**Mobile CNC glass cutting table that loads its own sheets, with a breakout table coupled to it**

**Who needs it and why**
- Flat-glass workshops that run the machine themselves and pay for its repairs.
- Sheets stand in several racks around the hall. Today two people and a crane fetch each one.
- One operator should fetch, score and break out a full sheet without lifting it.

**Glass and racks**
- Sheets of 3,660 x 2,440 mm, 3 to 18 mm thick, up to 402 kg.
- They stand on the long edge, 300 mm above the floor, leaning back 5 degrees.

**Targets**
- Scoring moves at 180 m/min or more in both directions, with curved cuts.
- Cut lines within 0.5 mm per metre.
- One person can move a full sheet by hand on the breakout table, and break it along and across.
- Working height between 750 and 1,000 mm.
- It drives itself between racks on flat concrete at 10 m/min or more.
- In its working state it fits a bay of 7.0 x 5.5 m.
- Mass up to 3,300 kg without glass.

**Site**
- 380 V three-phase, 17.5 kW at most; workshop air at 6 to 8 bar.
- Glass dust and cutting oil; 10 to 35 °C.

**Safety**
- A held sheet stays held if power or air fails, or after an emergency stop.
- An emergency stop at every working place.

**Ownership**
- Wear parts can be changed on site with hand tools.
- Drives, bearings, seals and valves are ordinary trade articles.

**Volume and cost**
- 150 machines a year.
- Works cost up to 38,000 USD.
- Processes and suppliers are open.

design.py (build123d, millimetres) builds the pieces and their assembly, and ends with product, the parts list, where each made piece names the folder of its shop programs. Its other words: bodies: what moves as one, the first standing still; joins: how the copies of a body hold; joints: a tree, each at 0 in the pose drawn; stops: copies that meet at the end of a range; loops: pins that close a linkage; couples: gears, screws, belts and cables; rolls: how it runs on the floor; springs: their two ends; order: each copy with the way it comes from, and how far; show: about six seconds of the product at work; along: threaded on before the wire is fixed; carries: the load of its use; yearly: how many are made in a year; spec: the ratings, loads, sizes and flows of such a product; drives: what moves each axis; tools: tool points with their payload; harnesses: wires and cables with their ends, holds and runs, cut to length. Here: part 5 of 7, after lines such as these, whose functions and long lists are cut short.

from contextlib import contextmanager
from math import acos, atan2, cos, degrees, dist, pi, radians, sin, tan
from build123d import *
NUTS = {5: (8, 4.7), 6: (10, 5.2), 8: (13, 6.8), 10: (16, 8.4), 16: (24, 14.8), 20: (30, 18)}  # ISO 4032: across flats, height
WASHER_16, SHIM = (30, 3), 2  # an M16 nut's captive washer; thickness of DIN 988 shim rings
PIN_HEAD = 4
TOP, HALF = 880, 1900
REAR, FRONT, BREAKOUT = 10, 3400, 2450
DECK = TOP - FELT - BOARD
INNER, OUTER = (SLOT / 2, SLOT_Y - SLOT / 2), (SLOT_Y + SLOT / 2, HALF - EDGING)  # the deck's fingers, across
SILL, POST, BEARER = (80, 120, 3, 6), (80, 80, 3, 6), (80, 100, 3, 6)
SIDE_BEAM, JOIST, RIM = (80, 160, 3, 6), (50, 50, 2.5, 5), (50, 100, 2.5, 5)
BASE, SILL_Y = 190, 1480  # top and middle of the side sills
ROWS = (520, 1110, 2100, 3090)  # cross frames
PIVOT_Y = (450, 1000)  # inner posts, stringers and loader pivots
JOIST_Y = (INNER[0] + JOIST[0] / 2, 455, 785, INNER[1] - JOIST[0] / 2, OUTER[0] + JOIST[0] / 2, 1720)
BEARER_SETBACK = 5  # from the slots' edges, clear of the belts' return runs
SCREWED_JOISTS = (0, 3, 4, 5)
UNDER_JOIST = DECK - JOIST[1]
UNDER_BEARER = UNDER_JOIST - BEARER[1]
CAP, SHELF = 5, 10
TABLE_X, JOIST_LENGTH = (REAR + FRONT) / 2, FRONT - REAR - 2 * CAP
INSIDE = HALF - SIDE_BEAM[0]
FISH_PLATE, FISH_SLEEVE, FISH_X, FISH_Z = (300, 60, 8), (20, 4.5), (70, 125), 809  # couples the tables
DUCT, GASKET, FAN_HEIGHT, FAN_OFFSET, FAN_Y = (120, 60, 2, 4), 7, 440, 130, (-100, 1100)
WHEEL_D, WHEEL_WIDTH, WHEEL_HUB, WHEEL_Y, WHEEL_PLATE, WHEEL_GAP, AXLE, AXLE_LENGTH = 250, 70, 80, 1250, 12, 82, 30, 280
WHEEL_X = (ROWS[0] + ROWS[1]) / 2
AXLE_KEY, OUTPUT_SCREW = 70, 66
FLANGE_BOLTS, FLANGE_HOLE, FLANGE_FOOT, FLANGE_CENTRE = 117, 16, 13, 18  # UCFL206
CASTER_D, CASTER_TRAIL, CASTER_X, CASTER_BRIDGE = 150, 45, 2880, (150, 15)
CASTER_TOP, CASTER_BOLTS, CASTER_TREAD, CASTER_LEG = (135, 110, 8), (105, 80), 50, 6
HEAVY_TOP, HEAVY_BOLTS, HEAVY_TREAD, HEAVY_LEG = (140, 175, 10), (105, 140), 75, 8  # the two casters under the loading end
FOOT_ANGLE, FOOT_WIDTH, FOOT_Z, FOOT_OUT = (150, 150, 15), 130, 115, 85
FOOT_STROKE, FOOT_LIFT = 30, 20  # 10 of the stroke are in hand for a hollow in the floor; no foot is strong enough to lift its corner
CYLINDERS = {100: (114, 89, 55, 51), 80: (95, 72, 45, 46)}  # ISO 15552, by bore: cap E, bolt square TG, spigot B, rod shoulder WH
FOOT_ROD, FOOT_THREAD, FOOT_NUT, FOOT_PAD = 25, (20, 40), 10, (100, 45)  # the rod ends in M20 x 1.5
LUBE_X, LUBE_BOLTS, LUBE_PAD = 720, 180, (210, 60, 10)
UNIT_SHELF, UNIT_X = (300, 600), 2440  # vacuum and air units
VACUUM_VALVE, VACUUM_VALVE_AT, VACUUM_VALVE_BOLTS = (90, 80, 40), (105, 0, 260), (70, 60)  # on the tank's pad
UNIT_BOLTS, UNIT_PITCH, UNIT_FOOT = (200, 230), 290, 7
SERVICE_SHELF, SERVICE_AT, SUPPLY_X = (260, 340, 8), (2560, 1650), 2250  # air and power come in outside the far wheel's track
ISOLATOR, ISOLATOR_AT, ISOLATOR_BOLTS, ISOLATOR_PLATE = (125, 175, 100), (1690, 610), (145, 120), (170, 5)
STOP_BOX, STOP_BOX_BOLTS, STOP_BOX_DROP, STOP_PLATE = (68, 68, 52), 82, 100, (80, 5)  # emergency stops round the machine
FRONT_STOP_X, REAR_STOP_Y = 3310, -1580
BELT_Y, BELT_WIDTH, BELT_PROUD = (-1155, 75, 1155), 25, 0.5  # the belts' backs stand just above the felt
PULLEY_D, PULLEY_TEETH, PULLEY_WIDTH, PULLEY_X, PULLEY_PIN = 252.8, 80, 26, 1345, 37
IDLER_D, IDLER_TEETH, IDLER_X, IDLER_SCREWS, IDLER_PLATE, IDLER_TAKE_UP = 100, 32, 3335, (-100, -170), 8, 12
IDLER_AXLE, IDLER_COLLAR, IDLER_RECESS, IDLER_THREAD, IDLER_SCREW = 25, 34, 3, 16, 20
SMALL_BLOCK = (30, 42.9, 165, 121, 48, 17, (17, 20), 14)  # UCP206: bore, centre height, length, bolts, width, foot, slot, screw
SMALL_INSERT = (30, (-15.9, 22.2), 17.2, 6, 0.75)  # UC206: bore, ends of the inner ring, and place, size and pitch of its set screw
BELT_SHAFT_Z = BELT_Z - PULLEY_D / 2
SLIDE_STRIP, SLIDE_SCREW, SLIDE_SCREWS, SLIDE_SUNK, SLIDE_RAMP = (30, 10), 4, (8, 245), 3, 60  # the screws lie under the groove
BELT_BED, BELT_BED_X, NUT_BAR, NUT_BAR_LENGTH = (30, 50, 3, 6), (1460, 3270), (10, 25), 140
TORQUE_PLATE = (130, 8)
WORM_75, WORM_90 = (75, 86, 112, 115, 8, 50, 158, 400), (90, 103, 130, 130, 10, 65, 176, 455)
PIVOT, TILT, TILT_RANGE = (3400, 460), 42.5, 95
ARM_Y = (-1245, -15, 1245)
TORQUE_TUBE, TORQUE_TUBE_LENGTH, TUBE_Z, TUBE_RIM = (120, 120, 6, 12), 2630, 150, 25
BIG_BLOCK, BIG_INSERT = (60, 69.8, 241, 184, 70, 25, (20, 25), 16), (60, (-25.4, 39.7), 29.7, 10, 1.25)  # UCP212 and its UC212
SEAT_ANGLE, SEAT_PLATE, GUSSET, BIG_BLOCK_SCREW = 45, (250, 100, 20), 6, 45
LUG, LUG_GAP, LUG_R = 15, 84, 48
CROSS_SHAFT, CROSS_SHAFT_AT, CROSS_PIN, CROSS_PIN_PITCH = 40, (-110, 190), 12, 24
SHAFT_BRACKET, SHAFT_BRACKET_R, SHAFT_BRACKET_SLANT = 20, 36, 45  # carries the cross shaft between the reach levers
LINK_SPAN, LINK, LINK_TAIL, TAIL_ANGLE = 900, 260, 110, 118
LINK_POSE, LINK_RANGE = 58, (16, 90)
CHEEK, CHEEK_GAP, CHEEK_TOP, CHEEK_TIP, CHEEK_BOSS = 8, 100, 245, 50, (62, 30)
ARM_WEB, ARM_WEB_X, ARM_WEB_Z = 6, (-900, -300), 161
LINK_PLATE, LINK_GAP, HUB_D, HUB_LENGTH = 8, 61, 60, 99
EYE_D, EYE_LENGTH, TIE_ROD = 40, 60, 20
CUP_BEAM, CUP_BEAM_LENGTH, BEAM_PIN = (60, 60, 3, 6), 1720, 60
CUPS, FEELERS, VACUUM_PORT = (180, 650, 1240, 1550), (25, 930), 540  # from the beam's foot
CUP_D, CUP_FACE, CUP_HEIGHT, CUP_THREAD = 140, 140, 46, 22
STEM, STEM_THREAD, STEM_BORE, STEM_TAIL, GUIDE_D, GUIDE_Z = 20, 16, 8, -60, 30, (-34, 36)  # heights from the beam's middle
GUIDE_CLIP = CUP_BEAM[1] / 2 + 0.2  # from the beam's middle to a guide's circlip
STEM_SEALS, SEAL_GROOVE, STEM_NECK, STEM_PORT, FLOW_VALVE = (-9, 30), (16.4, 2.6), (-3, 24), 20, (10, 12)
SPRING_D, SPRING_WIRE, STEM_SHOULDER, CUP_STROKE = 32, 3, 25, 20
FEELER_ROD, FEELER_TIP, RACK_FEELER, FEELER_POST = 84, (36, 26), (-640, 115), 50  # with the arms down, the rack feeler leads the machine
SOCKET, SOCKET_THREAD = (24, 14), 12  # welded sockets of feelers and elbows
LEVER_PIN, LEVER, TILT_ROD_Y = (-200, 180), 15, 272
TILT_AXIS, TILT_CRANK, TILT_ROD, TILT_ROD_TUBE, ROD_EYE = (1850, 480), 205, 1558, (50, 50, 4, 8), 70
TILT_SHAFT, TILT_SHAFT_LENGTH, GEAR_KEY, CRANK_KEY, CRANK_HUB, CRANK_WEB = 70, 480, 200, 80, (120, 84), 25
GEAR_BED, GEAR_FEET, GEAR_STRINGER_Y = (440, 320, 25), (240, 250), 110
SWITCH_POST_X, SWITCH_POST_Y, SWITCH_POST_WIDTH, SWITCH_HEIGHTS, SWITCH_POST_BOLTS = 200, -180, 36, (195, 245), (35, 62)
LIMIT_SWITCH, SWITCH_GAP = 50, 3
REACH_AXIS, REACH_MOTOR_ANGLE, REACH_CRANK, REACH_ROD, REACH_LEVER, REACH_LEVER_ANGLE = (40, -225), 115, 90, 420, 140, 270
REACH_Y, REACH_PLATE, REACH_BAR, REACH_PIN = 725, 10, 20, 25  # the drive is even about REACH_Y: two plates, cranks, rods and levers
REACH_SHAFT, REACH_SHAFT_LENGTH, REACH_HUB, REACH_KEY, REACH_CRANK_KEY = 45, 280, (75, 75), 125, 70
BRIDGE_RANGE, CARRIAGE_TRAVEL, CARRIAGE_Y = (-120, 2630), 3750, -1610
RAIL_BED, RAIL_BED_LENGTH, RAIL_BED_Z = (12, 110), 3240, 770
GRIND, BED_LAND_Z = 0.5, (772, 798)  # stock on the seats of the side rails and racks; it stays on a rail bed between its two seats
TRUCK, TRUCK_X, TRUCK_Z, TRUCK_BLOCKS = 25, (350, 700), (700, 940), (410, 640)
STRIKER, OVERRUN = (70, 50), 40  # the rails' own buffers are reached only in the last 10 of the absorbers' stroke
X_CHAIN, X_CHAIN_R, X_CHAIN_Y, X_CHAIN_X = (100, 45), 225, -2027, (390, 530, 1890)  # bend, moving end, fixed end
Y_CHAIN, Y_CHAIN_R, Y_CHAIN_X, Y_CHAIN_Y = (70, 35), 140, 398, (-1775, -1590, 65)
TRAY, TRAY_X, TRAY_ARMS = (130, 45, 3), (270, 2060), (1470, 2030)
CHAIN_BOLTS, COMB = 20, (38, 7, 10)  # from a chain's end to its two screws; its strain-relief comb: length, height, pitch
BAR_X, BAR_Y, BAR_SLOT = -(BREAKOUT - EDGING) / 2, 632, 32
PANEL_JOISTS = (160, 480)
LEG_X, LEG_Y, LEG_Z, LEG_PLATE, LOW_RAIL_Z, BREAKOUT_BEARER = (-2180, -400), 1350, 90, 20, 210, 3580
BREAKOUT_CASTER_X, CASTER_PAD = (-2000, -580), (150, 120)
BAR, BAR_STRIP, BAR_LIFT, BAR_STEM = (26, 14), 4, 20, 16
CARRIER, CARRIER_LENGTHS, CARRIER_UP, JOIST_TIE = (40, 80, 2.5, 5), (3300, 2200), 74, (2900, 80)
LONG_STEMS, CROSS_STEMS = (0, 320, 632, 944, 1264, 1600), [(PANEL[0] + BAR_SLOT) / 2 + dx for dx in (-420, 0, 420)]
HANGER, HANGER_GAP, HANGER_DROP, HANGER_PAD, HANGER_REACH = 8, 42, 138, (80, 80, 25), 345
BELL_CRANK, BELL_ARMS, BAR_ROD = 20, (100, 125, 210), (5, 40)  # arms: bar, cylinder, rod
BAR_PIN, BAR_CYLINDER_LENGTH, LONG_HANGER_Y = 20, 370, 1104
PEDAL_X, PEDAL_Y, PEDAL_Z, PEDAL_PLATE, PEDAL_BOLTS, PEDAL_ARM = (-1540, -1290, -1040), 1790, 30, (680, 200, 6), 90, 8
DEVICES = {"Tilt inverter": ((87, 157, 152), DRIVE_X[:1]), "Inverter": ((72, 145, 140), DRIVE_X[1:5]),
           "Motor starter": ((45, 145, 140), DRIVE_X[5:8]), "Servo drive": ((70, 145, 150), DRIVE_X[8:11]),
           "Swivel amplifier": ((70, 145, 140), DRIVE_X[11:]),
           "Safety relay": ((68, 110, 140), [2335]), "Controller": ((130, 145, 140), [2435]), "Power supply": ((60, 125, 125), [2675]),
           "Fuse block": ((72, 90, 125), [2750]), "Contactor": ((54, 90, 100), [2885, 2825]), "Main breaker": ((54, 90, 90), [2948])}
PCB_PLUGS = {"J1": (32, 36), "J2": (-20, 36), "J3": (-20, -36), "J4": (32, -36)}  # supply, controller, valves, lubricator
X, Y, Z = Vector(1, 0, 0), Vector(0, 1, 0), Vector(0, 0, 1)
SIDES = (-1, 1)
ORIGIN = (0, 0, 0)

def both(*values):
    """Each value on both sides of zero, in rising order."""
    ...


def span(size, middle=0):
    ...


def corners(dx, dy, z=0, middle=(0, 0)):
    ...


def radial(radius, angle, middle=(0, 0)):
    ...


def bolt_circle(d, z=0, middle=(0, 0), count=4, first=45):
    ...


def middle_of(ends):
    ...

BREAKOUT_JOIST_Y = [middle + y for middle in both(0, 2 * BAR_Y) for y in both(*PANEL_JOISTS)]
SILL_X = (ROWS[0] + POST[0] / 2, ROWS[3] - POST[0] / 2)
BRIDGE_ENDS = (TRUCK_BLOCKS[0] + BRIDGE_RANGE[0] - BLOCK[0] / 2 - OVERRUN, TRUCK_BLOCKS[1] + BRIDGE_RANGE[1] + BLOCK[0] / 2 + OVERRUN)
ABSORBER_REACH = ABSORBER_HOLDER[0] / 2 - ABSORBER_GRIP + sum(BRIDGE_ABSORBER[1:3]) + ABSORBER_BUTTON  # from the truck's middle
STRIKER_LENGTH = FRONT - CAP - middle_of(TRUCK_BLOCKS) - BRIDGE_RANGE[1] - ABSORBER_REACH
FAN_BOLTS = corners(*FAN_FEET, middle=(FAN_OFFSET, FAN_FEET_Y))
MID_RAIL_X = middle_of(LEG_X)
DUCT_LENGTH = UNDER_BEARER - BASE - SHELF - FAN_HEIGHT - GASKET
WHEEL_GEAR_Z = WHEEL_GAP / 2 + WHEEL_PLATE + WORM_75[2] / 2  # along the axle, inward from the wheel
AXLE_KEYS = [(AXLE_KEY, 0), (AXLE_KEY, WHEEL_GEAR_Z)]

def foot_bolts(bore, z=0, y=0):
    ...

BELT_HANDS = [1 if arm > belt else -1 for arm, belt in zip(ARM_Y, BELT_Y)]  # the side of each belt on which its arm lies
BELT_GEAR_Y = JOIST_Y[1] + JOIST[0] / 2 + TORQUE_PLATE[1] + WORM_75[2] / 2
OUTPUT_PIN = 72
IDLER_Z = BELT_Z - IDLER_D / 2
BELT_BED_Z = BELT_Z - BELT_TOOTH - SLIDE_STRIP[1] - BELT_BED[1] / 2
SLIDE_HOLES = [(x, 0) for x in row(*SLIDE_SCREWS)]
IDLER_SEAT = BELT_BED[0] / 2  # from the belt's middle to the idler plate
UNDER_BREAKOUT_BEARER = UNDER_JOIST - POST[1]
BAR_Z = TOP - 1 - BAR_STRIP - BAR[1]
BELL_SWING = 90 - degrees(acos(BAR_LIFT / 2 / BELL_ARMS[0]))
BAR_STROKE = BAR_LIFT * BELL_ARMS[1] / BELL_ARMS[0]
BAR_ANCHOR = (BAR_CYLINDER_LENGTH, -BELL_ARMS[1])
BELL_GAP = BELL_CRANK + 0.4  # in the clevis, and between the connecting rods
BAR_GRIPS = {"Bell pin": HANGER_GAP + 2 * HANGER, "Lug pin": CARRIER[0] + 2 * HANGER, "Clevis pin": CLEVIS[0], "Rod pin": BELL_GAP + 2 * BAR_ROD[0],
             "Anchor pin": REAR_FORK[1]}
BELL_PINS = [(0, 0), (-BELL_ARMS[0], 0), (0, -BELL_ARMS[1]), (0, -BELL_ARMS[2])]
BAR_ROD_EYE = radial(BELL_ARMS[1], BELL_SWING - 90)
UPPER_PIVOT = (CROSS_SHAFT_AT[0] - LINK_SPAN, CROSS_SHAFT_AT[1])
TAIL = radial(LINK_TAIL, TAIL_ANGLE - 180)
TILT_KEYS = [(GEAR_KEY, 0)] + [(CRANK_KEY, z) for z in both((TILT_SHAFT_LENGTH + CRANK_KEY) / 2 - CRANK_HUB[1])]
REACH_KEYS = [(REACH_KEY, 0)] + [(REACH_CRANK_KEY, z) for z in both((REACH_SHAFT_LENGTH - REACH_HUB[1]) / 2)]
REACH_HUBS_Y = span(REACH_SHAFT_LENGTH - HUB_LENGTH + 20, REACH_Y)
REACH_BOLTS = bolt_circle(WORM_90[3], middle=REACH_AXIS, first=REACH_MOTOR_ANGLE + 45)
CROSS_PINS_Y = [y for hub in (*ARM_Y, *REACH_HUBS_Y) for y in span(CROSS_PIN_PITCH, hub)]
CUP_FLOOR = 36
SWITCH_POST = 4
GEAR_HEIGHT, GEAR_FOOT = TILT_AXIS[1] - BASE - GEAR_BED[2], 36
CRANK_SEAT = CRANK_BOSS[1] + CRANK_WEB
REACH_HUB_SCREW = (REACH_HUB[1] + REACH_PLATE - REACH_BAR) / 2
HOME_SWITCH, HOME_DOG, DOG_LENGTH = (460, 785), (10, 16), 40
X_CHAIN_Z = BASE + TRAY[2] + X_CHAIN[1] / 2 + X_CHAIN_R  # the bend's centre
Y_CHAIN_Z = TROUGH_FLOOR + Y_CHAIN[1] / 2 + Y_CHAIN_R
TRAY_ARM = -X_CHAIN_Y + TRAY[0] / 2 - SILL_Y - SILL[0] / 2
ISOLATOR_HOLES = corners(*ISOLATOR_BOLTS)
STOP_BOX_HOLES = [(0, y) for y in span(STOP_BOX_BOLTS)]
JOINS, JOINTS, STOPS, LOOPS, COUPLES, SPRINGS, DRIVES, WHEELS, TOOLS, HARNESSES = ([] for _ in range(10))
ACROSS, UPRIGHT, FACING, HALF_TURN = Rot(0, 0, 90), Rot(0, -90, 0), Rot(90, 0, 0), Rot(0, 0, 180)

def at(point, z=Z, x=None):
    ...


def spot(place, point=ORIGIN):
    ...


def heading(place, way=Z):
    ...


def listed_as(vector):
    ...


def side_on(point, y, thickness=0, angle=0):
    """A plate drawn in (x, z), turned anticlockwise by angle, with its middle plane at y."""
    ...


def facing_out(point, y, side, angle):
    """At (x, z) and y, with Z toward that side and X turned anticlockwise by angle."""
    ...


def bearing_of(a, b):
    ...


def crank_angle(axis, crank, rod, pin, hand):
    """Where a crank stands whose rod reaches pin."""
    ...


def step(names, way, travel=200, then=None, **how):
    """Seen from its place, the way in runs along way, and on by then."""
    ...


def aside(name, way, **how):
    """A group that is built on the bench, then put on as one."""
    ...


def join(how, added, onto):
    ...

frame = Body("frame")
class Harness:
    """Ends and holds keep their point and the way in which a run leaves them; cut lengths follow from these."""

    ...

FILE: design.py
def jumper(name, first, second, *via, **more):
    """A harness of one run between two (copy, plug, point, way out)."""
    harness = Harness(name)
    harness.run(harness.end("from", *first, **more), *via, harness.end("to", *second, **more))
    return harness


def terminal(copy, by, side, depth, x=0):
    """On top (side 1) or underneath (side -1) a cabinet unit."""
    return copy, by, (x, side * DEVICES[copy.rsplit("-", 1)[0]][0][1] / 2, depth), Y * side


def board_plug(ref):
    return "Valve board-1", ref, (*PCB_PLUGS[ref], 21), Z


# ---------------------------------------------------------------- Chassis; MIG welded, stress-relieved, ground, then painted
SILL_Z, BEARER_Z, JOIST_Z = BASE - SILL[1] / 2, UNDER_JOIST - BEARER[1] / 2, DECK - JOIST[1] / 2
RAIL_X = middle_of(BRIDGE_ENDS)
FAN = Pos(ROWS[0], FAN_Y[0], BASE + SHELF)
CASTER_Y = middle_of(PIVOT_Y)
BLOCK_Y = (-JOIST_Y[3], JOIST_Y[0], JOIST_Y[3])
FEET = [Pos(x + out * POST[0] / 2, y, FOOT_Z) * Rot(0, 0, -90 * out) for x, out in ((ROWS[0], -1), (ROWS[3], 1)) for y in both(SILL_Y)]
CASTERS = [(CASTER_X, y) for y in both(CASTER_Y)]
FANS = [FAN]
TRAY_AT = Pos(middle_of(TRAY_X), X_CHAIN_Y, BASE) * Rot(0, 0, -90)
CHAINS = {"Bridge chain": (Pos(X_CHAIN_X[0], X_CHAIN_Y, X_CHAIN_Z), X_CHAIN, X_CHAIN_R, X_CHAIN_X),
          "Carriage chain": (Pos(Y_CHAIN_X, Y_CHAIN_Y[0], Y_CHAIN_Z) * ACROSS, Y_CHAIN, Y_CHAIN_R, Y_CHAIN_Y)}
ISOLATOR_PLATE_AT = at((ROWS[2], *ISOLATOR_AT), Y, -X)
STOP_Z = UNDER_JOIST - STOP_BOX_DROP
STOP_PLATES_AT = [at((FRONT_STOP_X, y, STOP_Z + JOIST[1] - JOIST[3]), X) for y in both(JOIST_Y[-1] - (JOIST[0] + STOP_PLATE[0]) / 2)]


def chain_bolts(chain, towed):
    """Where the two screws of an energy chain's end leave its underside."""
    place, links, radius, (bend, moving, fixed) = CHAINS[chain]
    end, z = (moving, radius) if towed else (fixed, -radius)
    return [spot(place, (end - bend - CHAIN_BOLTS, y, z - links[1] / 2)) for y in span(links[0] - 26)]


def chain_nuts(chain, wall, towed):
    return [at(bolt - Z * wall, -Z) for bolt in chain_bolts(chain, towed)]


def pivot_block_at(y):
    return side_on(PIVOT, y, angle=SEAT_ANGLE - 90)


with aside("chassis", None):
    sills = dict(zip(SIDES, [frame.put("Near sill", Pos(middle_of(SILL_X), -SILL_Y, SILL_Z), Z), []]))
    cross_sills = {x: frame.weld("Cross sill", Pos(x, 0, SILL_Z) * ACROSS, sills[-1], Z) for x in ROWS[1:3]}
    sills[1] = frame.weld("Far sill", Pos(middle_of(SILL_X), SILL_Y, SILL_Z), cross_sills[ROWS[1]] + cross_sills[ROWS[2]], Z)
    posts = {(x, side * SILL_Y): frame.weld("Corner post", Pos(x, side * SILL_Y, (UNDER_BEARER + BASE - SILL[1]) / 2) * UPRIGHT, sills[side], Z)
             for x in ROWS[::3] for side in SIDES}
    for x in ROWS[::3]:
        cross_sills[x] = frame.weld("Cross sill", Pos(x, 0, SILL_Z) * ACROSS, posts[x, -SILL_Y] + posts[x, SILL_Y], Z)
    for place, post in zip(FEET, posts.values()):
        frame.weld("Foot bracket", place, post, Z)
    stringers = {y: frame.weld("Stringer", Pos(middle_of(xs), y, SILL_Z), cross_sills[xs[0]] + cross_sills[xs[1]], Z)
                 for xs, ys in ((ROWS[1:3], both(GEAR_STRINGER_Y)), (ROWS[2:], both(*PIVOT_Y))) for y in ys}
    frame.weld("Gear bed", Pos(TILT_AXIS[0], 0, BASE), stringers[-GEAR_STRINGER_Y] + stringers[GEAR_STRINGER_Y])
    rear_sills = cross_sills[ROWS[0]] + cross_sills[ROWS[1]]
    frame.weld("Fan shelf", FAN * Pos(0, 0, -SHELF), rear_sills)
    frame.weld("Wheel plate", [side_on((WHEEL_X, SILL_Z), y, WHEEL_PLATE) for y in both(*span(WHEEL_GAP + WHEEL_PLATE, WHEEL_Y))], rear_sills, Z)
    frame.weld("Lube pad", Pos(LUBE_X, -SILL_Y, BASE), sills[-1])
    for side in SIDES:
        pair = stringers[side * PIVOT_Y[0]] + stringers[side * PIVOT_Y[1]]
        frame.weld("Caster bridge", Pos(CASTER_X, side * CASTER_Y, BASE), pair)
        frame.weld("Unit shelf", Pos(UNIT_X, side * CASTER_Y, BASE), pair)
    for x, ys in zip(ROWS, (PIVOT_Y[:1], (PIVOT_Y[0], SILL_Y), PIVOT_Y, PIVOT_Y)):
        for y in both(*ys):
            posts[x, y] = frame.weld("Post", Pos(x, y, (UNDER_BEARER + BASE) / 2) * UPRIGHT,
                                     sills[y / SILL_Y] if abs(y) == SILL_Y else cross_sills[x], Z)
    for y in both(*PIVOT_Y):
        gussets = frame.weld("Pivot gusset", [side_on(PIVOT, face, GUSSET) for face in span(POST[0] + GUSSET, y)], posts[ROWS[3], y], X)
        frame.weld("Pivot seat", pivot_block_at(y) * at((0, -BIG_BLOCK[1] - SEAT_PLATE[2], 0), Y), gussets)

    def bearer(piece, x, ys):
        return frame.weld(piece, Pos(x, middle_of(ys), BEARER_Z) * ACROSS,
                          [p[0] for (px, py), p in posts.items() if px == x and min(ys) < py < max(ys)], Z)

    air_mains = bearer("Air main", ROWS[0], both(INSIDE))
    long_bearers = air_mains + bearer("Bearer", ROWS[1], both(INSIDE))
    ducts = frame.weld("Air duct", Pos(ROWS[0], FAN_Y[0], UNDER_BEARER - DUCT_LENGTH / 2) * UPRIGHT, air_mains, -X)
    joists, side_beams, strikers = {}, {}, {}
    for side in SIDES:
        inner, outer = [side * y for y in INNER], (side * OUTER[0], side * INSIDE)
        set_back = (outer[0] + side * BEARER_SETBACK, outer[1])
        fingers = [bearer("Inner bearer", ROWS[2], inner) + bearer("Inner bearer", ROWS[3], inner), bearer("Outer bearer", ROWS[3], set_back)]
        beam_at = Pos(TABLE_X, side * (HALF - SIDE_BEAM[0] / 2), DECK - SIDE_BEAM[1] / 2)
        side_beams[side] = frame.weld("Side beam", beam_at, long_bearers + fingers[1], Z)
        frame.weld("Side beam cap", [beam_at * at((end * JOIST_LENGTH / 2, 0, 0), X * end) for end in SIDES], side_beams[side])
        frame.weld("Beam sleeve", [at((x, side * INSIDE, FISH_Z), Y * side) for x in FISH_X], side_beams[side])
        fingers[1] += join("weld", bearer("Outer bearer", ROWS[2], set_back), side_beams[side])
        ends = [middle_of(TRUCK_BLOCKS) + end + way * (ABSORBER_REACH + STRIKER_LENGTH / 2) for way, end in zip(SIDES, BRIDGE_RANGE)]
        strikers[side] = frame.weld("Bridge striker", [Pos(x, spot(beam_at).Y, DECK - SIDE_BEAM[1] - STRIKER[1] / 2) for x in ends],
                                    side_beams[side], -Z)
        for k, y in enumerate(JOIST_Y):
            piece = "Joist" if k in SCREWED_JOISTS else "Plain joist"
            joists[side * y] = frame.weld(piece, Pos(TABLE_X, side * y, JOIST_Z), long_bearers + fingers[y > INNER[1]], Z)
        for piece, ys in (("Inner closing bar", inner), ("Outer closing bar", outer)):
            frame.weld(piece, Pos(FRONT - CAP / 2, middle_of(ys), JOIST_Z) * ACROSS, [j[0] for y, j in joists.items() if min(ys) < y < max(ys)], X)
    frame.weld("Rear closing bar", Pos(REAR + CAP / 2, 0, JOIST_Z) * ACROSS, [j[0] for j in joists.values()], -X)
    for y, hand in zip(BELT_Y, BELT_HANDS):
        bed = frame.weld("Belt bed", Pos(middle_of(BELT_BED_X), y, BELT_BED_Z), joists[y - hand * (BELT_BED[0] + JOIST[0]) / 2], Z)
        wall_y = y + hand * ((BELT_BED[0] - NUT_BAR[0]) / 2 - BELT_BED[2])
        frame.weld("Nut bar", Pos(IDLER_X + middle_of(IDLER_SCREWS), wall_y, BELT_BED_Z), bed, X)
    for y in BLOCK_Y:
        frame.weld("Block pad", at((PULLEY_X, y, UNDER_JOIST), -Z), joists[y])
    TORQUE_PLATE_AT = side_on((PULLEY_X, BELT_SHAFT_Z), BELT_GEAR_Y - WORM_75[2] / 2)
    frame.weld("Torque plate", TORQUE_PLATE_AT, joists[JOIST_Y[1]], Z)
    tray_arms = frame.weld("Tray arm", [Pos(x, -SILL_Y - SILL[0] / 2 - TRAY_ARM / 2, BASE - JOIST[1] / 2) * ACROSS for x in TRAY_ARMS], sills[-1], -Y)
    for x, arm in zip(TRAY_ARMS, tray_arms):
        frame.weld("Tray arm cap", at((x, X_CHAIN_Y - TRAY[0] / 2, BASE - JOIST[1] / 2), -Y), [arm])
    tray = frame.weld("Chain tray", TRAY_AT, tray_arms)
    frame.weld("Weld nut", chain_nuts("Bridge chain", TRAY[2], towed=False), tray)
    place = Pos(SUPPLY_X, SILL_Y + (SILL[0] + TRAY_ARM) / 2, BASE - JOIST[1] / 2) * ACROSS
    supply_arm = frame.weld("Tray arm", place, sills[1], Y)  # tows the hall's trailing cable and hose
    frame.weld("Tray arm cap", place * at((TRAY_ARM / 2, 0, 0), X), supply_arm)
    frame.weld("Service shelf", Pos(*SERVICE_AT, BASE), sills[1])
    frame.weld("Isolator plate", ISOLATOR_PLATE_AT, fingers[1][1:], -Z)
    for y, place in zip(both(JOIST_Y[-1]), STOP_PLATES_AT):
        frame.weld("Stop plate", place, joists[y], -Z)
    # The rail beds go on when the frame has taken its weld shrinkage, held parallel by a jig; their seats are ground after the last seam
    for side in SIDES:
        bed_at = Pos(RAIL_X, side * (HALF + RAIL_BED[0] / 2), RAIL_BED_Z) * Rot(0, 0, 90 - 90 * side)
        bed = frame.weld("Rail bed", bed_at, side_beams[side], Y * side)
        # The near dog marks home, and the two far ones overtravel
        dogs = [0] if side < 0 else [end + way * (DOG_LENGTH / 2 + 8) for way, end in zip(SIDES, BRIDGE_RANGE)]
        dog_y = side * (HALF + RAIL_BED[0] + GRIND + HOME_DOG[0] / 2)
        frame.weld("Home dog", [Pos(HOME_SWITCH[0] + x, dog_y, HOME_SWITCH[1]) for x in dogs], bed, Y * side)

# ---------------------------------------------------------------- Breakout frame; MIG welded, then painted
BREAKOUT_FAN = Pos(LEG_X[1], FAN_Y[1], LOW_RAIL_Z + SHELF) * HALF_TURN
PEDALS = Pos(PEDAL_X[1], PEDAL_Y, PEDAL_Z)
STOP_PLATES_AT += [at((RIM[0] + STOP_PLATE[1] - BREAKOUT, REAR_STOP_Y, STOP_Z), -X, -Y),
                   at((PEDAL_X[1], HALF - RIM[0] - STOP_PLATE[1], STOP_Z), Y, -X)]
# Each bar: its kind, a frame with X along it at the height of its bell cranks, its hangers, and the middles of its lengths
BARS = [("Long", Pos(BAR_X, 0, UNDER_JOIST - HANGER_DROP) * ACROSS, both(LONG_HANGER_Y), [0])]
BARS += [("Cross", Pos(BAR_X, y, UNDER_BREAKOUT_BEARER - HANGER_PAD[2] - HANGER_DROP), [x - BAR_X for x in LEG_X], both(CROSS_STEMS[1]))
         for y in both(BAR_Y)]
FANS.append(BREAKOUT_FAN)
CASTERS += [(x, y) for x in BREAKOUT_CASTER_X for y in both(LEG_Y)]

with aside("breakout frame", -X):
    legs, leg_ties, breakout_joists, breakout_bearers, low_rails = {}, {}, {}, {}, {}
    rim_z, middle = DECK - RIM[1] / 2, -BREAKOUT / 2
    rims = frame.put("Side rim", Pos(middle, RIM[0] / 2 - HALF, rim_z), Z)
    end_rims = frame.weld("End rim", [Pos(middle + end * (BREAKOUT - RIM[0]) / 2, 0, rim_z) * Rot(0, 0, 90 * end) for end in SIDES], rims, Z)
    rims = rims + frame.weld("Side rim", Pos(middle, HALF - RIM[0] / 2, rim_z) * Rot(180, 0, 0), end_rims, Z)
    for side, side_rim in zip(SIDES, rims):
        frame.weld("Rim sleeve", [at((-x, side * (HALF - RIM[0]), FISH_Z), Y * side) for x in FISH_X], [side_rim])
    for k, y in enumerate(BREAKOUT_JOIST_Y):
        piece = "Breakout joist" if k % len(both(*PANEL_JOISTS)) in SCREWED_JOISTS else "Plain breakout joist"
        breakout_joists[y] = frame.weld(piece, Pos(middle, y, JOIST_Z), end_rims, Z)
    for x, piece in zip(LEG_X, ("Breakout bearer", "Breakout air main")):
        place = Pos(x, 0, UNDER_JOIST - POST[1] / 2) * ACROSS
        breakout_bearers[x] = frame.weld(piece, place, [j[0] for j in breakout_joists.values()], -Z)
        frame.weld("Bearer cap", [place * at((end * BREAKOUT_BEARER / 2, 0, 0), X * end) for end in SIDES], breakout_bearers[x], -Z)
        for y in both(0, LEG_Y):
            legs[x, y] = frame.weld("Leg", Pos(x, y, (UNDER_BREAKOUT_BEARER + LEG_Z) / 2) * UPRIGHT, breakout_bearers[x], -Z)
            frame.weld("Leg plate", at((x, y, LEG_Z), -Z), legs[x, y])
        for y in both(LEG_Y):
            leg_ties[x, y / LEG_Y] = frame.weld("Leg tie", Pos(x, y / 2, LOW_RAIL_Z - JOIST[1] / 2) * ACROSS, legs[x, 0] + legs[x, y], -Z)
    ducts += frame.weld("Air duct", Pos(LEG_X[1], FAN_Y[1], UNDER_BREAKOUT_BEARER - DUCT_LENGTH / 2) * UPRIGHT, breakout_bearers[LEG_X[1]], X)
    frame.weld("Joist tie", Pos(BAR_X - JOIST_TIE[1], 0, UNDER_JOIST - CARRIER[1] / 2) * ACROSS,
               [j[0] for y, j in breakout_joists.items() if abs(y) < JOIST_TIE[0] / 2], -Z)
    for kind, place, hangers, _ in BARS:
        for piece, reach, x, leg_x in zip(("Cylinder hanger", "Bar hanger"), (HANGER_REACH, 0), hangers, LEG_X):
            if kind == "Long":
                above = [j[0] for y, j in breakout_joists.items() if x <= y <= x + reach]
            else:
                above = frame.weld("Hanger pad", place * Pos(x, 0, HANGER_DROP + HANGER_PAD[2] / 2), breakout_bearers[leg_x], -Z)
            frame.weld(piece, [place * side_on((x, 0), y, HANGER) for y in span(HANGER_GAP + HANGER)], above, -Z)
    for place, rim in zip(STOP_PLATES_AT[2:], (end_rims[0], rims[1])):
        frame.weld("Stop plate", place, [rim], -Z)
    for y in both(LEG_Y):
        low_rails[y] = frame.weld("Low rail", Pos(MID_RAIL_X, y, LOW_RAIL_Z + POST[1] / 2), legs[LEG_X[0], y] + legs[LEG_X[1], y], -Z)
        frame.weld("Caster pad", [Pos(x, y, BASE) for x in BREAKOUT_CASTER_X], low_rails[y], -Z)
        FEET.append(Pos(LEG_X[0] - POST[0] / 2, y, FOOT_Z) * ACROSS)
        frame.weld("Small foot bracket", FEET[-1], legs[LEG_X[0], y], -X)
    mid_rail = frame.weld("Mid rail", Pos(MID_RAIL_X, 0, LOW_RAIL_Z - JOIST[1] / 2) * ACROSS, low_rails[-LEG_Y] + low_rails[LEG_Y], -Z)
    frame.weld("Breakout fan shelf", BREAKOUT_FAN * Pos(0, 0, -SHELF), mid_rail + leg_ties[LEG_X[1], 1], X)
    arms = frame.weld("Pedal arm", [at((x - PEDAL_ARM / 2, 0, 0), X) for x in span(PEDAL_PLATE[0] - 28, PEDAL_X[1])], low_rails[LEG_Y], Y)
    frame.weld("Pedal plate", PEDALS, arms, -Z)

for side in SIDES:
    place = at((0, side * HALF, FISH_Z), Y * side)
    frame.put("Fish plate", place)
    for xs, through, length in ((FISH_X, SIDE_BEAM[0], 100), ([-x for x in FISH_X], RIM[0], 70)):
        frame.screw(10, length, place, [(x, 0) for x in xs], FISH_PLATE[2])
        frame.nut(10, [place * at((x, 0, -through), -Z) for x in xs], "Lock nut")

# ---------------------------------------------------------------- Breakout bars: a cylinder pushes one bell crank, whose rods pull the other
linkages = []
for k, (kind, place, hangers, middles) in enumerate(BARS, 1):
    name = f"bar {k}"
    cranks_at = [place * side_on((x, 0), 0, angle=BELL_SWING) for x in hangers]
    pins_at = [[crank * Pos(*pin, 0) for pin in BELL_PINS] for crank in cranks_at]
    cranks = [frame.hinge(name, cranks_at[0], -heading(cranks_at[0]), range=[0, 2 * BELL_SWING]), frame.hinge(f"{name} idle crank", cranks_at[1])]
    lifted = cranks[0].hinge(f"{name} carrier", pins_at[0][1])
    lifted.pinned_to(cranks[1], pins_at[1][1])
    stems_x = both(*(LONG_STEMS if kind == "Long" else CROSS_STEMS))
    top, (dx, dz) = place * Pos(0, 0, BAR_Z - spot(place).Z), radial(-BELL_ARMS[0], BELL_SWING)
    with aside(f"{name} carrier", -Z, travel=270, then=heading(place, -X) * 3600):
        beam = lifted.put(f"{kind} carrier", place * Pos(0, 0, CARRIER_UP))
        lifted.weld("Short bar stem" if kind == "Long" else "Tall bar stem", [top * Pos(x, 0, 0) for x in stems_x], beam)
        lifted.weld("Carrier lug", [place * side_on((x + dx, dz), y, HANGER) for x in hangers for y in span(CARRIER[0] + HANGER)], beam, -Z)
    for crank, (pivot_at, lug_at, clevis_at, rod_at) in zip(cranks, pins_at):
        with aside(f"bell crank of {crank.name}", -Z, travel=70):
            bell = crank.put("Bell crank", pivot_at * Pos(0, 0, -BELL_CRANK / 2))
            crank.weld("Bell boss", [seat * at((0, 0, side * BELL_CRANK / 2), Z * side) for seat in (pivot_at, lug_at) for side in SIDES], bell)
            seats = [pivot_at, lug_at, rod_at] + ([clevis_at] if crank is cranks[0] else [])
            join("press", crank.put("Bell bush", [seat * Pos(0, 0, -BELL_CRANK / 2) for seat in seats]), bell)
        for body, piece, pin_at in ((frame, "Bell pin", pivot_at), (lifted, "Lug pin", lug_at)):
            body.pin(piece, BAR_PIN, BAR_GRIPS[piece], pin_at)
    bars = lifted.put(f"{kind} bar", [top * Pos(x, 0, BAR[1] / 2) for x in middles])
    lifted.screw(6, 25, top, [(x, 0) for x in stems_x], BAR[1], kind="Sunk screw")
    for x, bar in zip(middles, bars):
        join("glue", lifted.put(f"{kind} strip", top * Pos(x, 0, BAR[1] + BAR_STRIP / 2)), [bar])
    linkages.append((name, cranks, pins_at))

for (kind, place, hangers, _), (name, cranks, pins_at) in zip(BARS, linkages):
    anchor_at = place * Pos(hangers[0], 0, 0) * side_on(BAR_ANCHOR, 0, angle=bearing_of(BAR_ANCHOR, BAR_ROD_EYE))
    barrel = frame.hinge(f"{name} cylinder", anchor_at)
    piston = barrel.joint(f"{name} piston", "slide", spot(anchor_at), heading(anchor_at, X), range=[0, BAR_STROKE])
    piston.pinned_to(cranks[0], pins_at[0][2])
    way_in = [listed_as(move) for move in (Z * -140, heading(place, Y) * 200, heading(place, X) * -1200)]
    cylinder = barrel.unit("Bar cylinder", anchor_at * Rot(-90, 0, 0), None, (piston, "Bar piston"), path=way_in)
    piston.driven(cylinder, 4550, 6130, 125)  # at 6 and 8 bar, less its spring; 5690 N at the bar lift a full sheet of 3950 N
    piston.stops((0, BAR_STROKE), cylinder[1:] * 2, cylinder[:1] * 2)
    for body, piece, pin_at, fork in zip((barrel, piston), ("Anchor pin", "Clevis pin"), (anchor_at, pins_at[0][2]), cylinder):
        join("press", body.pin(piece, BAR_PIN, BAR_GRIPS[piece], pin_at), [fork])
    rod = cranks[0].hinge(f"{name} rod", pins_at[0][3])
    rod.pinned_to(cranks[1], pins_at[1][3])
    dx, dz = radial(BELL_ARMS[2], BELL_SWING - 90)
    flats = [rod.put(f"{kind} connecting rod", place * Pos(middle_of(hangers) + dx, side * (BELL_GAP + BAR_ROD[0]) / 2, dz),
                     heading(place, Y * side), travel=70) for side in SIDES]
    for pins in pins_at:
        join("press", rod.pin("Rod pin", BAR_PIN, BAR_GRIPS["Rod pin"], pins[3]), flats[1])

for x in PEDAL_X:
    place = PEDALS * Pos(x - PEDAL_X[1], 0, PEDAL_PLATE[2])
    frame.put("Pedal valve", place, Y)
    frame.screw(6, 12, place, [(u, 0) for u in span(PEDAL_BOLTS)], 6)
for place, turn in zip(STOP_PLATES_AT, (0, 180, 0, 180)):
    place = place * Pos(0, 0, STOP_PLATE[1]) * Rot(0, 0, turn)
    frame.put("Stop box", place)
    frame.screw(4, 10, place, STOP_BOX_HOLES, 4, travel=70)
    frame.put("Stop button", place * Pos(0, 0, STOP_BOX[2]))
place = ISOLATOR_PLATE_AT * Pos(0, 0, ISOLATOR_PLATE[1])
frame.put("Isolator", place)
frame.screw(5, 10, place, ISOLATOR_HOLES, 4)
for x, y in legs:
    with aside(f"levelling foot {x} {y}", -Z):
        frame.put("Levelling foot", Pos(x, y, 8))  # wound up clear of the floor for travel
        frame.nut(20, Pos(x, y, LEG_Z - LEG_PLATE - NUTS[20][1]))

# ---------------------------------------------------------------- Wheels, casters and locking feet
for side, name in zip(SIDES, ("near wheel", "far wheel")):
    inward = Y * -side
    place = at((WHEEL_X, side * WHEEL_Y, WHEEL_D / 2), inward, Z)
    wheel = frame.hinge(name, place, Y)
    gear_at = place * Pos(0, 0, WHEEL_GEAR_Z)
    wheel.driven(frame.unit("Travel gearmotor", gear_at, inward, (wheel, "Travel output")), 190, 300, 105, brake=True)
    frame.screw(8, 25, gear_at, bolt_circle(WORM_75[3], -WORM_75[2] / 2), WHEEL_PLATE, -Z, "Button screw")
    WHEELS.append([name, *wheel.put("Drive wheel", place, -Z)])
    with aside(f"{name} axle", inward, travel=AXLE_LENGTH + 10):
        wheel.keyed_shaft("Wheel axle", AXLE, place, AXLE_KEYS)
    wheel.set_screw(6, 10, gear_at, (-AXLE / 2, 0, OUTPUT_SCREW), -X)
    outer_at = at(spot(place, (0, 0, -WHEEL_GAP / 2 - WHEEL_PLATE)), -inward, X * -side)
    ring_at = outer_at * Pos(0, 0, FLANGE_CENTRE)
    frame.unit("Flange housing", outer_at, -inward, (wheel, "Flange insert", ring_at), travel=60)
    frame.screw(14, 25, outer_at, [(x, 0) for x in span(FLANGE_BOLTS)], FLANGE_FOOT)
    wheel.insert_screw("Small insert screw", SMALL_INSERT, ring_at, travel=200)

CASTER_KINDS = [("Heavy caster", HEAVY_TOP, HEAVY_BOLTS, (12, 25))] * 2 + [("Caster", CASTER_TOP, CASTER_BOLTS, (10, 20))] * 4
for k, ((x, y), (kind, top_plate, pattern, screw_size)) in enumerate(zip(CASTERS, CASTER_KINDS), 1):
    place = Pos(x, y, BASE) * HALF_TURN
    axle_at = place * at((CASTER_TRAIL, 0, CASTER_D / 2 - BASE), -Y)
    fork = frame.hinge(f"caster {k} swivel", place)
    roller = fork.hinge(f"caster {k}", axle_at)
    WHEELS.append([roller.name, frame.unit(f"{kind} plate", place, -Z, (fork, f"{kind} fork"), (roller, f"{kind} wheel", axle_at))[2]])
    for bolt in corners(*pattern):
        frame.screw(*screw_size, place, [bolt], top_plate[2], -Z, then=heading(place, Y) * bolt[1])

# The feet brace the machine, which stays on its wheels: at 2.5 bar, less their springs, all six press with a third of its weight
foot_cylinders = []
for k, (bracket_at, (kind, bore, force)) in enumerate(zip(FEET, [("Foot", 100, 1800)] * 4 + [("Small foot", 80, 1100)] * 2), 1):
    place = bracket_at * Pos(0, FOOT_OUT, FOOT_ANGLE[2])
    foot = frame.joint(f"foot {k}", "slide", spot(place), -Z, range=[0, FOOT_STROKE])
    caps, _, piston = frame.unit(f"{kind} cylinder", place, Z, (frame, f"{kind} barrel"), (foot, f"{kind} piston"))
    frame.screw(10, 30, place, foot_bolts(bore), FOOT_ANGLE[2], -Z)
    for piece in ("Foot nut", "Foot pad"):
        foot.put(piece, place * Pos(0, 0, FOOT_LIFT + FOOT_PAD[1] - spot(place).Z), -Z)
    foot.driven([caps, piston], force, force, 50)
    foot.stops((0, FOOT_STROKE), [piston] * 2, [caps] * 2)
    foot_cylinders.append((caps, CYLINDERS[bore][0] / 2))

# ---------------------------------------------------------------- Fans, vacuum, air and oil
for place, duct in zip(FANS, ducts):
    join("glue", frame.put("Duct gasket", place * Pos(0, 0, FAN_HEIGHT), heading(place, -X)), [duct])
    frame.put("Blower", place, heading(place, -X), travel=500)
    for bolt in FAN_BOLTS:
        frame.screw(8, 16, place, [bolt], UNIT_FOOT, then=heading(place, X) * (bolt[0] - FAN_OFFSET))
UNITS = dict(zip(("Vacuum pump", "Vacuum tank", "Valve island"), [Pos(UNIT_X, y, BASE + SHELF) for y in both(*span(UNIT_PITCH, CASTER_Y))]))
UNITS["Air service unit"] = Pos(*SERVICE_AT, BASE + SERVICE_SHELF[2])
for piece, place in UNITS.items():
    frame.put(piece, place, travel=150)
    frame.screw(8, 16, place, corners(*UNIT_BOLTS), UNIT_FOOT, travel=330)
place = UNITS["Vacuum tank"] * Pos(VACUUM_VALVE_AT)
frame.put("Vacuum valve", place, travel=50)
frame.screw(6, 50, place, corners(*VACUUM_VALVE_BOLTS), VACUUM_VALVE[2])
LUBE_AT = Pos(LUBE_X, -SILL_Y, BASE + LUBE_PAD[2])
frame.unit("Lube tank", LUBE_AT, -Y, (frame, "Lube pump"))
frame.screw(6, 16, LUBE_AT, [(x, 0) for x in span(LUBE_BOLTS)], 8)

# ---------------------------------------------------------------- Conveyor
SHAFT_AT = at((PULLEY_X, 0, BELT_SHAFT_Z), Y, -X)
BELT_GEAR_AT = SHAFT_AT * Pos(0, 0, BELT_GEAR_Y) * Rot(0, 0, -90)
belts = frame.hinge("belts", SHAFT_AT)
pulleys, blocks_at = {}, {y: at((PULLEY_X, y, BELT_SHAFT_Z), Y) for y in BLOCK_Y}
with aside("belt shaft", None, path=[[0, 0, -181], [140, 0, 0], [0, 3200, 0]]):
    shaft = belts.put("Belt shaft", SHAFT_AT)
    for y in sorted((*BELT_Y, *BLOCK_Y, BELT_GEAR_Y), key=abs):
        way = Y * (y / abs(y))
        if y in BELT_Y:
            place = at((PULLEY_X, y, BELT_SHAFT_Z), Y * BELT_HANDS[BELT_Y.index(y)])
            pulleys[y] = belts.put("Belt pulley", place, way)
            belts.cross_pin(8, 50, place * Pos(0, 0, PULLEY_PIN), shaft)
        elif y in BLOCK_Y:
            frame.unit("Shaft block", blocks_at[y], way, (belts, "Shaft insert"))
            belts.insert_screw("Small insert screw", SMALL_INSERT, blocks_at[y])
        else:
            output_at = SHAFT_AT * Pos(0, 0, y)
            belts.driven(frame.unit("Belt gearmotor", BELT_GEAR_AT, way, (belts, "Belt output", output_at)), 200, 300, 330)
            belts.cross_pin(8, 50, output_at * Pos(0, 0, OUTPUT_PIN), shaft)
for place in blocks_at.values():
    frame.block_screws("Small block screw", SMALL_BLOCK, place, travel=160, singly=True)
frame.screw(8, 20, TORQUE_PLATE_AT, bolt_circle(WORM_75[3]), TORQUE_PLATE[1], travel=110, singly=True)
for k, (y, hand) in enumerate(zip(BELT_Y, BELT_HANDS), 1):
    place = Pos(middle_of(BELT_BED_X), y, BELT_BED_Z + BELT_BED[1] / 2)
    frame.put("Slide strip", place)
    frame.screw(SLIDE_SCREW, 12, place, SLIDE_HOLES, SLIDE_STRIP[1] - SLIDE_SUNK, kind="Sunk screw")
    place = at((IDLER_X, y, IDLER_Z), Y * hand)
    idler = frame.hinge(f"idler {k}", place, Y)
    with aside(idler.name, X):
        frame.put("Idler plate", side_on((IDLER_X, IDLER_Z), y + hand * (BELT_BED[0] + IDLER_PLATE) / 2, IDLER_PLATE))
        roller = frame.unit("Idler stud", place, Y * -hand, (idler, "Idler roller"))[1]
        frame.put("Idler screw", place * Pos(0, 0, IDLER_SEAT + IDLER_PLATE), travel=IDLER_SCREW + 2)
    clamps = [(IDLER_X + x, y + hand * (IDLER_SEAT + IDLER_PLATE), BELT_BED_Z) for x in IDLER_SCREWS]
    frame.put("Idler screw", [at(point, Y * hand) for point in clamps], travel=IDLER_SCREW + 2)
    belt = step([frame.lay("Belt", Pos(PULLEY_X, y, BELT_SHAFT_Z))], None, in_place="threaded")
    COUPLES.append({"follows": idler.name, "drive": belts.name, "between": [roller, *pulleys[y]], "belt": belt[0]})

# ---------------------------------------------------------------- Tilt drive: gear motor, two cranks and two rods
GEAR_AT = Pos(TILT_AXIS[0], 0, TILT_AXIS[1])


def lever_pin(angle):
    return radial(dist(LEVER_PIN, (0, 0)), bearing_of((0, 0), LEVER_PIN) - angle, PIVOT)


def tilt_crank_angle(angle):
    return crank_angle(TILT_AXIS, TILT_CRANK, TILT_ROD, lever_pin(angle), -1)


THROW = tilt_crank_angle(TILT)
CRANK_PIN = radial(TILT_CRANK, THROW, TILT_AXIS)
tilt_crank, tilt_rods = frame.hinge("tilt crank", GEAR_AT, -Y, range=[tilt_crank_angle(end) - THROW for end in (0, TILT_RANGE)]), {}
with aside("tilt drive", Z, travel=5, then=X * 2600):
    place = side_on(TILT_AXIS, 0, angle=THROW)
    tilt_crank.driven(frame.unit("Tilt gearmotor", GEAR_AT, Z, (tilt_crank, "Tilt output", place)), 4300, 6400, 24, brake=True)
    with aside("tilt shaft", -Y, travel=TILT_SHAFT_LENGTH):
        tilt_crank.keyed_shaft("Tilt shaft", TILT_SHAFT, place, TILT_KEYS)
    for side, name in zip(SIDES, ("near tilt rod", "far tilt rod")):
        end = at((TILT_AXIS[0], side * TILT_SHAFT_LENGTH / 2, TILT_AXIS[1]), Y * side, heading(place, X))
        pin_at = end * Pos(TILT_CRANK, 0, 0)
        with aside(f"crank of the {name}", Y * side):
            hub = tilt_crank.put("Crank hub", end * Pos(0, 0, -CRANK_HUB[1]))
            web = tilt_crank.weld("Crank web", end * Pos(0, 0, -CRANK_WEB), hub)
            seat_at = pin_at * Pos(0, 0, -CRANK_SEAT)
            seat = web + tilt_crank.weld("Crank boss", seat_at, web, Y * -side)
            crank_pin = join("press", tilt_crank.put("Crank pin", seat_at, Y * -side), seat)
            tilt_crank.put("Crank shim", pin_at)
        tilt_crank.set_screw(12, 20, end, (-TILT_SHAFT / 2, 0, 25 - CRANK_HUB[1]), -X)
        near_end = side_on(CRANK_PIN, side * TILT_ROD_Y, angle=bearing_of(CRANK_PIN, lever_pin(TILT)))
        rod, far_end = tilt_rods[side] = tilt_crank.hinge(name, near_end), near_end * Pos(TILT_ROD, 0, 0) * HALF_TURN
        with aside(name, Y * side):
            tube_of_rod = rod.put("Tilt rod", near_end * Pos(TILT_ROD / 2, 0, 0))
            eyes_at = [eye * Pos(0, 0, -EYE_LENGTH / 2) for eye in (near_end, far_end)]
            for eye_at, eye in zip(eyes_at, rod.weld("Rod eye", eyes_at, tube_of_rod)):
                join("press", rod.put("Shaft bush", [eye_at * Pos(0, 0, z) for z in (0, EYE_LENGTH / 2)], singly=True), [eye])
        tilt_crank.circlip(40, crank_pin, pin_at * Pos(0, 0, EYE_LENGTH + 2.2))
frame.screw(20, 60, Pos(TILT_AXIS[0], 0, BASE + GEAR_BED[2]), corners(*GEAR_FEET), GEAR_FOOT)
# The encoders give the loader's angles; these switches see a crank pin's head, and prove the two ends
for x, z in zip(both(SWITCH_POST_X), SWITCH_HEIGHTS):
    place = Pos(TILT_AXIS[0] + x, SWITCH_POST_Y, BASE + GEAR_BED[2]) * ACROSS
    frame.put("Switch post", place, Z, travel=5, then=(x, -60, 0))
    frame.screw(6, 16, place, [(u, 0) for u in SWITCH_POST_BOLTS], SWITCH_POST, singly=True, then=(x, -60, 0))
    frame.put("Limit sensor", place * at((CRANK_SEAT + PIN_HEAD + SWITCH_GAP - TILT_SHAFT_LENGTH / 2 - SWITCH_POST_Y, 0, z), X), -Y, travel=54)
    frame.put("Sensor nut", place * at((SWITCH_POST / 2, 0, z), X), travel=50)

# ---------------------------------------------------------------- Loader: torque tube and main arms
LOADER = Pos(PIVOT[0], 0, PIVOT[1]) * Rot(0, TILT, 0)
ARM_UP, ARM_BACK = heading(LOADER), heading(LOADER, X)
tilt = frame.hinge("tilt", LOADER, Y, range=[-TILT, TILT_RANGE - TILT])
for y in both(*PIVOT_Y):
    place = pivot_block_at(y)
    frame.unit("Pivot block", place, heading(place, Y), (tilt, "Pivot insert", place * Rot(0, 0, -75)))
    frame.block_screws("Big block screw", BIG_BLOCK, place, travel=BIG_BLOCK_SCREW + 2)


def reach_lever_pin(angle):
    return radial(REACH_LEVER, REACH_LEVER_ANGLE - angle, CROSS_SHAFT_AT)


def reach_crank_angle(angle):
    return crank_angle(REACH_AXIS, REACH_CRANK, REACH_ROD, reach_lever_pin(angle), 1)


def arms_at(angle, links):
    return {"tilt crank": tilt_crank_angle(angle) - THROW, "reach crank": REACH_THROW - reach_crank_angle(links)}


def reach_pin(body, place, seat):
    """Pressed through a crank or lever from behind; place is on the face toward the rod."""
    pin = join("press", body.put("Reach pin", place * Pos(0, 0, -REACH_BAR), -heading(place)), seat)
    body.put("Reach shim", place)
    return body, pin, place


REACH_THROW, REACH_SIDES = reach_crank_angle(LINK_POSE), list(zip(SIDES, ("near", "far"), span(REACH_SHAFT_LENGTH, REACH_Y)))
REACH_GEAR_AT, REACH_SHAFT_AT = (LOADER * side_on(REACH_AXIS, REACH_Y, angle=angle) for angle in (REACH_MOTOR_ANGLE, REACH_THROW))
reach_crank = tilt.hinge("reach crank", REACH_SHAFT_AT, Y, range=sorted(REACH_THROW - reach_crank_angle(end) for end in LINK_RANGE))
reach_pins = {side: [] for side in SIDES}
with aside("tilting frame", X, travel=1000):
    TUBE_AT = LOADER * Pos(0, 0, TUBE_Z) * ACROSS
    torque_tube = tilt.put("Torque tube", TUBE_AT)
    levers_y, cheeks = both(*span(LINK_GAP + LEVER, TILT_ROD_Y)), {}
    for y in sorted(levers_y + [y for arm in ARM_Y for y in span(CHEEK_GAP + CHEEK, arm)], key=abs):
        piece, thickness = ("Tilt lever", LEVER) if y in levers_y else ("Arm cheek", CHEEK)
        cheeks[y] = tilt.weld(piece, LOADER * side_on((0, 0), y, thickness), torque_tube, Y * (y / abs(y)))
    tilt.weld("Torque tube cap", [TUBE_AT * at((end * TORQUE_TUBE_LENGTH / 2, 0, 0), X * end) for end in SIDES], torque_tube)
    tilt.weld("Pivot lug", [LOADER * side_on((0, 0), y, LUG) for pivot in both(*PIVOT_Y) for y in span(LUG_GAP + LUG, pivot)], torque_tube, -ARM_UP)
    plates_at = [LOADER * side_on((0, 0), y, REACH_PLATE) for y in span(WORM_90[2] + REACH_PLATE, REACH_Y)]
    tilt.weld("Reach plate", plates_at, torque_tube, -ARM_UP)  # on a spacer as wide as the gear case
    bracket = tilt.weld("Shaft bracket", LOADER * side_on((0, 0), REACH_Y, SHAFT_BRACKET), torque_tube, ARM_UP)
    RACK_FEELER_AT = LOADER * at((TORQUE_TUBE[0] / 2, *RACK_FEELER), X)
    tilt.weld("Feeler post", RACK_FEELER_AT, torque_tube)
    bosses = []
    for y in ARM_Y:
        pair = [cheeks[face] for face in span(CHEEK_GAP + CHEEK, y)]
        tilt.weld("Arm web", LOADER * Pos(middle_of(ARM_WEB_X), y, ARM_WEB_Z), pair[0] + pair[1])
        for side, cheek in zip(SIDES, pair):
            place = LOADER * at((CROSS_SHAFT_AT[0], y + side * CHEEK_GAP / 2, CROSS_SHAFT_AT[1]), Y * side)
            bosses.append((place, tilt.weld("Cheek boss", place, cheek, travel=40)))
    bosses.append((LOADER * side_on(CROSS_SHAFT_AT, REACH_Y, CHEEK_BOSS[1]), bracket))
    for place, seat in bosses:
        join("press", tilt.put("Shaft bush", place, travel=40), seat)
    motor = tilt.unit("Reach gearmotor", REACH_GEAR_AT, heading(REACH_GEAR_AT, Y), (reach_crank, "Reach output", REACH_SHAFT_AT), travel=300)
    reach_crank.driven(motor, 770, 1150, 65, brake=True)  # a full sheet asks 670 Nm
    tilt.screw(10, 25, plates_at[0], REACH_BOLTS, REACH_PLATE)
    tilt.screw(10, 25, plates_at[1], REACH_BOLTS, out=-Z)
    with aside("reach shaft", -Y, travel=REACH_SHAFT_LENGTH):
        reach_crank.keyed_shaft("Reach shaft", REACH_SHAFT, REACH_SHAFT_AT, REACH_KEYS)
    for side, name, y in REACH_SIDES:
        end = LOADER * facing_out(REACH_AXIS, y, side, REACH_THROW)
        with aside(f"{name} reach crank", Y * side):
            hub = reach_crank.put("Reach hub", end * Pos(0, 0, -REACH_HUB[1]))
            web = reach_crank.weld("Reach crank", end * Pos(0, 0, -REACH_BAR), hub)
            reach_pins[side].append(reach_pin(reach_crank, end * Pos(REACH_CRANK, 0, 0), web))
        reach_crank.set_screw(10, 16, end, (-REACH_SHAFT / 2, 0, REACH_HUB_SCREW - REACH_HUB[1]), -X)
for y in both(*PIVOT_Y):
    grip = LUG_GAP + 2 * LUG
    tilt.pin("Pivot pin", BIG_BLOCK[0], grip, LOADER * at((0, y, 0), Y * (-y / abs(y))), travel=grip + 10, then=ARM_BACK * 300)
    tilt.insert_screw("Big insert screw", BIG_INSERT, pivot_block_at(y) * Rot(0, 0, -75))
for side, (rod, far_end) in tilt_rods.items():
    rod.pinned_to(tilt, far_end)
    join("press", tilt.pin("Lever pin", 40, LINK_GAP + 2 * LEVER, far_end), cheeks[side * TILT_ROD_Y + (LINK_GAP + LEVER) / 2])


def feeler(body, place):
    body.put("Feeler switch", place * Pos(0, 0, SOCKET[1]))
    body.put("Feeler tip", place * at((0, 0, SOCKET[1] + FEELER_ROD), -Z), heading(place))


feeler(tilt, RACK_FEELER_AT * Pos(0, 0, FEELER_POST - SOCKET[1]))

# ---------------------------------------------------------------- Parallelograms, cup beams and cups
SHAFT_ON_ARMS = LOADER * side_on(CROSS_SHAFT_AT, 0, angle=-LINK_POSE)
reach = tilt.hinge("reach", SHAFT_ON_ARMS, Y, range=[end - LINK_POSE for end in LINK_RANGE])


def link_pair(body, hub_piece, place):
    hub = body.put(hub_piece, place * Pos(0, 0, -HUB_LENGTH / 2))
    for z, way in ((-LINK_GAP / 2 - LINK_PLATE, Y), (LINK_GAP / 2, -Y)):
        body.weld("Link", place * Pos(0, 0, z), hub, way)
    return hub


def bushed_eyes(body, places, onto):
    eyes_at = [place * Pos(0, 0, -EYE_LENGTH / 2) for place in places]
    for eye_at, eye in zip(eyes_at, body.weld("Eye", eyes_at, onto)):
        join("press", body.put("Eye bush", [eye_at * Pos(0, 0, z) for z in (0, EYE_LENGTH / 2)], singly=True), [eye])


def sprung_cup(beam, name, place, guide):
    cup = beam.joint(name, "slide", spot(place), -ARM_UP, range=[0, CUP_STROKE])
    with aside(f"stem of {name}", ARM_UP):
        stem = cup.put("Cup stem", place * Rot(180, 0, 0))
        join("snap", cup.put("Stem seal", [place * Pos(0, 0, z) for z in STEM_SEALS[::-1]], -ARM_UP, singly=True), stem)
    cup.stops((0, CUP_STROKE), cup.put("Stem nut", place * at((0, 0, GUIDE_Z[0]), -Z), travel=32) + stem, [guide] * 2)
    seats = [place * Pos(0, 0, z) for z in (GUIDE_Z[1], CUP_FACE - CUP_HEIGHT)]
    SPRINGS.append({"copy": beam.put("Cup spring", seats[0])[0], "from": [beam.name, listed_as(spot(seats[0]))],
                    "to": [name, listed_as(spot(seats[1]))]})
    pad, = cup.put("Suction cup", seats[1])  # with thread sealant
    cup.put("Flow valve", seats[1] * Pos(0, 0, CUP_FLOOR - FLOW_VALVE[1]))
    return pad


for k, y in enumerate(ARM_Y, 1):
    with aside(f"lower links {k}", ARM_UP):
        link_pair(reach, "Shaft hub", SHAFT_ON_ARMS * Pos(0, 0, -y))
for (side, name, y), hub_y in zip(REACH_SIDES, REACH_HUBS_Y):
    end = LOADER * facing_out(CROSS_SHAFT_AT, y, side, REACH_LEVER_ANGLE - LINK_POSE)
    with aside(f"{name} reach lever", Z, travel=45, then=X * 400):
        lever = reach.put("Reach lever", end * Pos(0, 0, -REACH_BAR))
        reach.weld("Shaft hub", SHAFT_ON_ARMS * Pos(0, 0, -hub_y - HUB_LENGTH / 2), lever)
        reach_pins[side].append(reach_pin(reach, end * Pos(REACH_LEVER, 0, 0), lever))
cross_shaft = reach.put("Cross shaft", SHAFT_ON_ARMS * Rot(180, 0, 0))
for y in CROSS_PINS_Y:
    reach.cross_pin(CROSS_PIN, HUB_D, SHAFT_ON_ARMS * Pos(0, 0, -y) * HALF_TURN, cross_shaft)
for side, name, y in REACH_SIDES:
    start = radial(REACH_CRANK, REACH_THROW, REACH_AXIS)
    place = LOADER * facing_out(start, y + side * SHIM, side, bearing_of(start, reach_lever_pin(LINK_POSE)))
    eyes_at = [place, place * Pos(REACH_ROD, 0, 0)]
    rod = reach_crank.hinge(f"{name} reach rod", eyes_at[0])
    rod.pinned_to(reach, eyes_at[1])
    with aside(rod.name, Y * side, travel=30):
        flat = rod.put("Reach rod", place)
        join("press", rod.put("Hub bush", eyes_at), flat)
    for body, pin, pin_at in reach_pins[side]:
        body.circlip(REACH_PIN, pin, pin_at * Pos(0, 0, SHIM + REACH_BAR + 0.2))

CUP_BEAMS = []

for k, y in enumerate(ARM_Y, 1):
    lower_at, upper_at = (LOADER * side_on(pivot, y, angle=-LINK_POSE) for pivot in (CROSS_SHAFT_AT, UPPER_PIVOT))
    upper = tilt.hinge(f"upper links {k}", upper_at)
    with aside(upper.name, -ARM_BACK):
        hub = link_pair(upper, "Upper hub", upper_at)
        join("press", upper.put("Hub bush", [upper_at * at((0, 0, end * (HUB_LENGTH / 2 - REACH_BAR)), Z * end) for end in SIDES]), hub)
    tilt.pin("Upper pin", 25, CHEEK_GAP + 2 * CHEEK, upper_at)
    tails_at, heads_at = ([link * Pos(*point, 0) * Rot(0, 0, LINK_POSE) for link in (lower_at, upper_at)] for point in (TAIL, (-LINK, 0)))
    tie = reach.hinge(f"tie rod {k}", tails_at[0])
    tie.pinned_to(upper, tails_at[1])
    with aside(tie.name, -ARM_BACK, travel=LINK_SPAN + 200):
        bushed_eyes(tie, tails_at, tie.put("Tie rod", tails_at[1]))
    beam = reach.hinge(f"cup beam {k}", heads_at[0])
    beam.pinned_to(upper, heads_at[1])
    foot_at = heads_at[0] * Rot(-90, 0, 0) * Pos(BEAM_PIN, 0, 0)
    CUP_BEAMS.append((beam, foot_at))
    with aside(beam.name, ARM_UP):
        manifold = beam.put("Cup beam", foot_at * Pos(-CUP_BEAM_LENGTH / 2, 0, 0))
        beam.weld("Cup beam cap", [foot_at * at(ORIGIN, X), foot_at * at((-CUP_BEAM_LENGTH, 0, 0), -X)], manifold)
        feelers_at, port_at = [foot_at * Pos(-u, 0, CUP_BEAM[1] / 2) for u in FEELERS], foot_at * at((-VACUUM_PORT, 0, -CUP_BEAM[1] / 2), -Z)
        beam.weld("Threaded socket", feelers_at + [port_at * Pos(0, 0, -SOCKET[1])], manifold)
        bushed_eyes(beam, heads_at, manifold)
        cups_at = [foot_at * Pos(-u, 0, 0) for u in CUPS]
        # Collar and circlip hold each guide; elastic sealant keeps it tight and from turning, and can be pushed loose
        guides = join("glue", beam.put("Stem guide", [place * Rot(180, 0, 0) for place in cups_at], ARM_UP), manifold)
        for place, guide in zip(cups_at, guides):
            beam.circlip(GUIDE_D, [guide], place * at((0, 0, -GUIDE_CLIP), -Z))
        cups = [sprung_cup(beam, f"cup {len(CUPS) * (k - 1) + n}", place, guide) for n, (place, guide) in enumerate(zip(cups_at, guides), 1)]
        for place in feelers_at:
            feeler(beam, place)
        beam.put("Vacuum elbow", port_at)
    for body, tail_at, head_at in zip((reach, upper), tails_at, heads_at):
        for place in (tail_at, head_at):
            body.pin("Link pin", 20, LINK_GAP + 2 * LINK_PLATE, place * Rot(90 - 90 * BELT_HANDS[k - 1], 0, 0),
                     then=Z * -400 if place is tails_at[0] else None)
    TOOLS.append({"on": cups[2], "at": listed_as(spot(cups_at[2], (0, 0, CUP_FACE))), "payload_kg": 134})
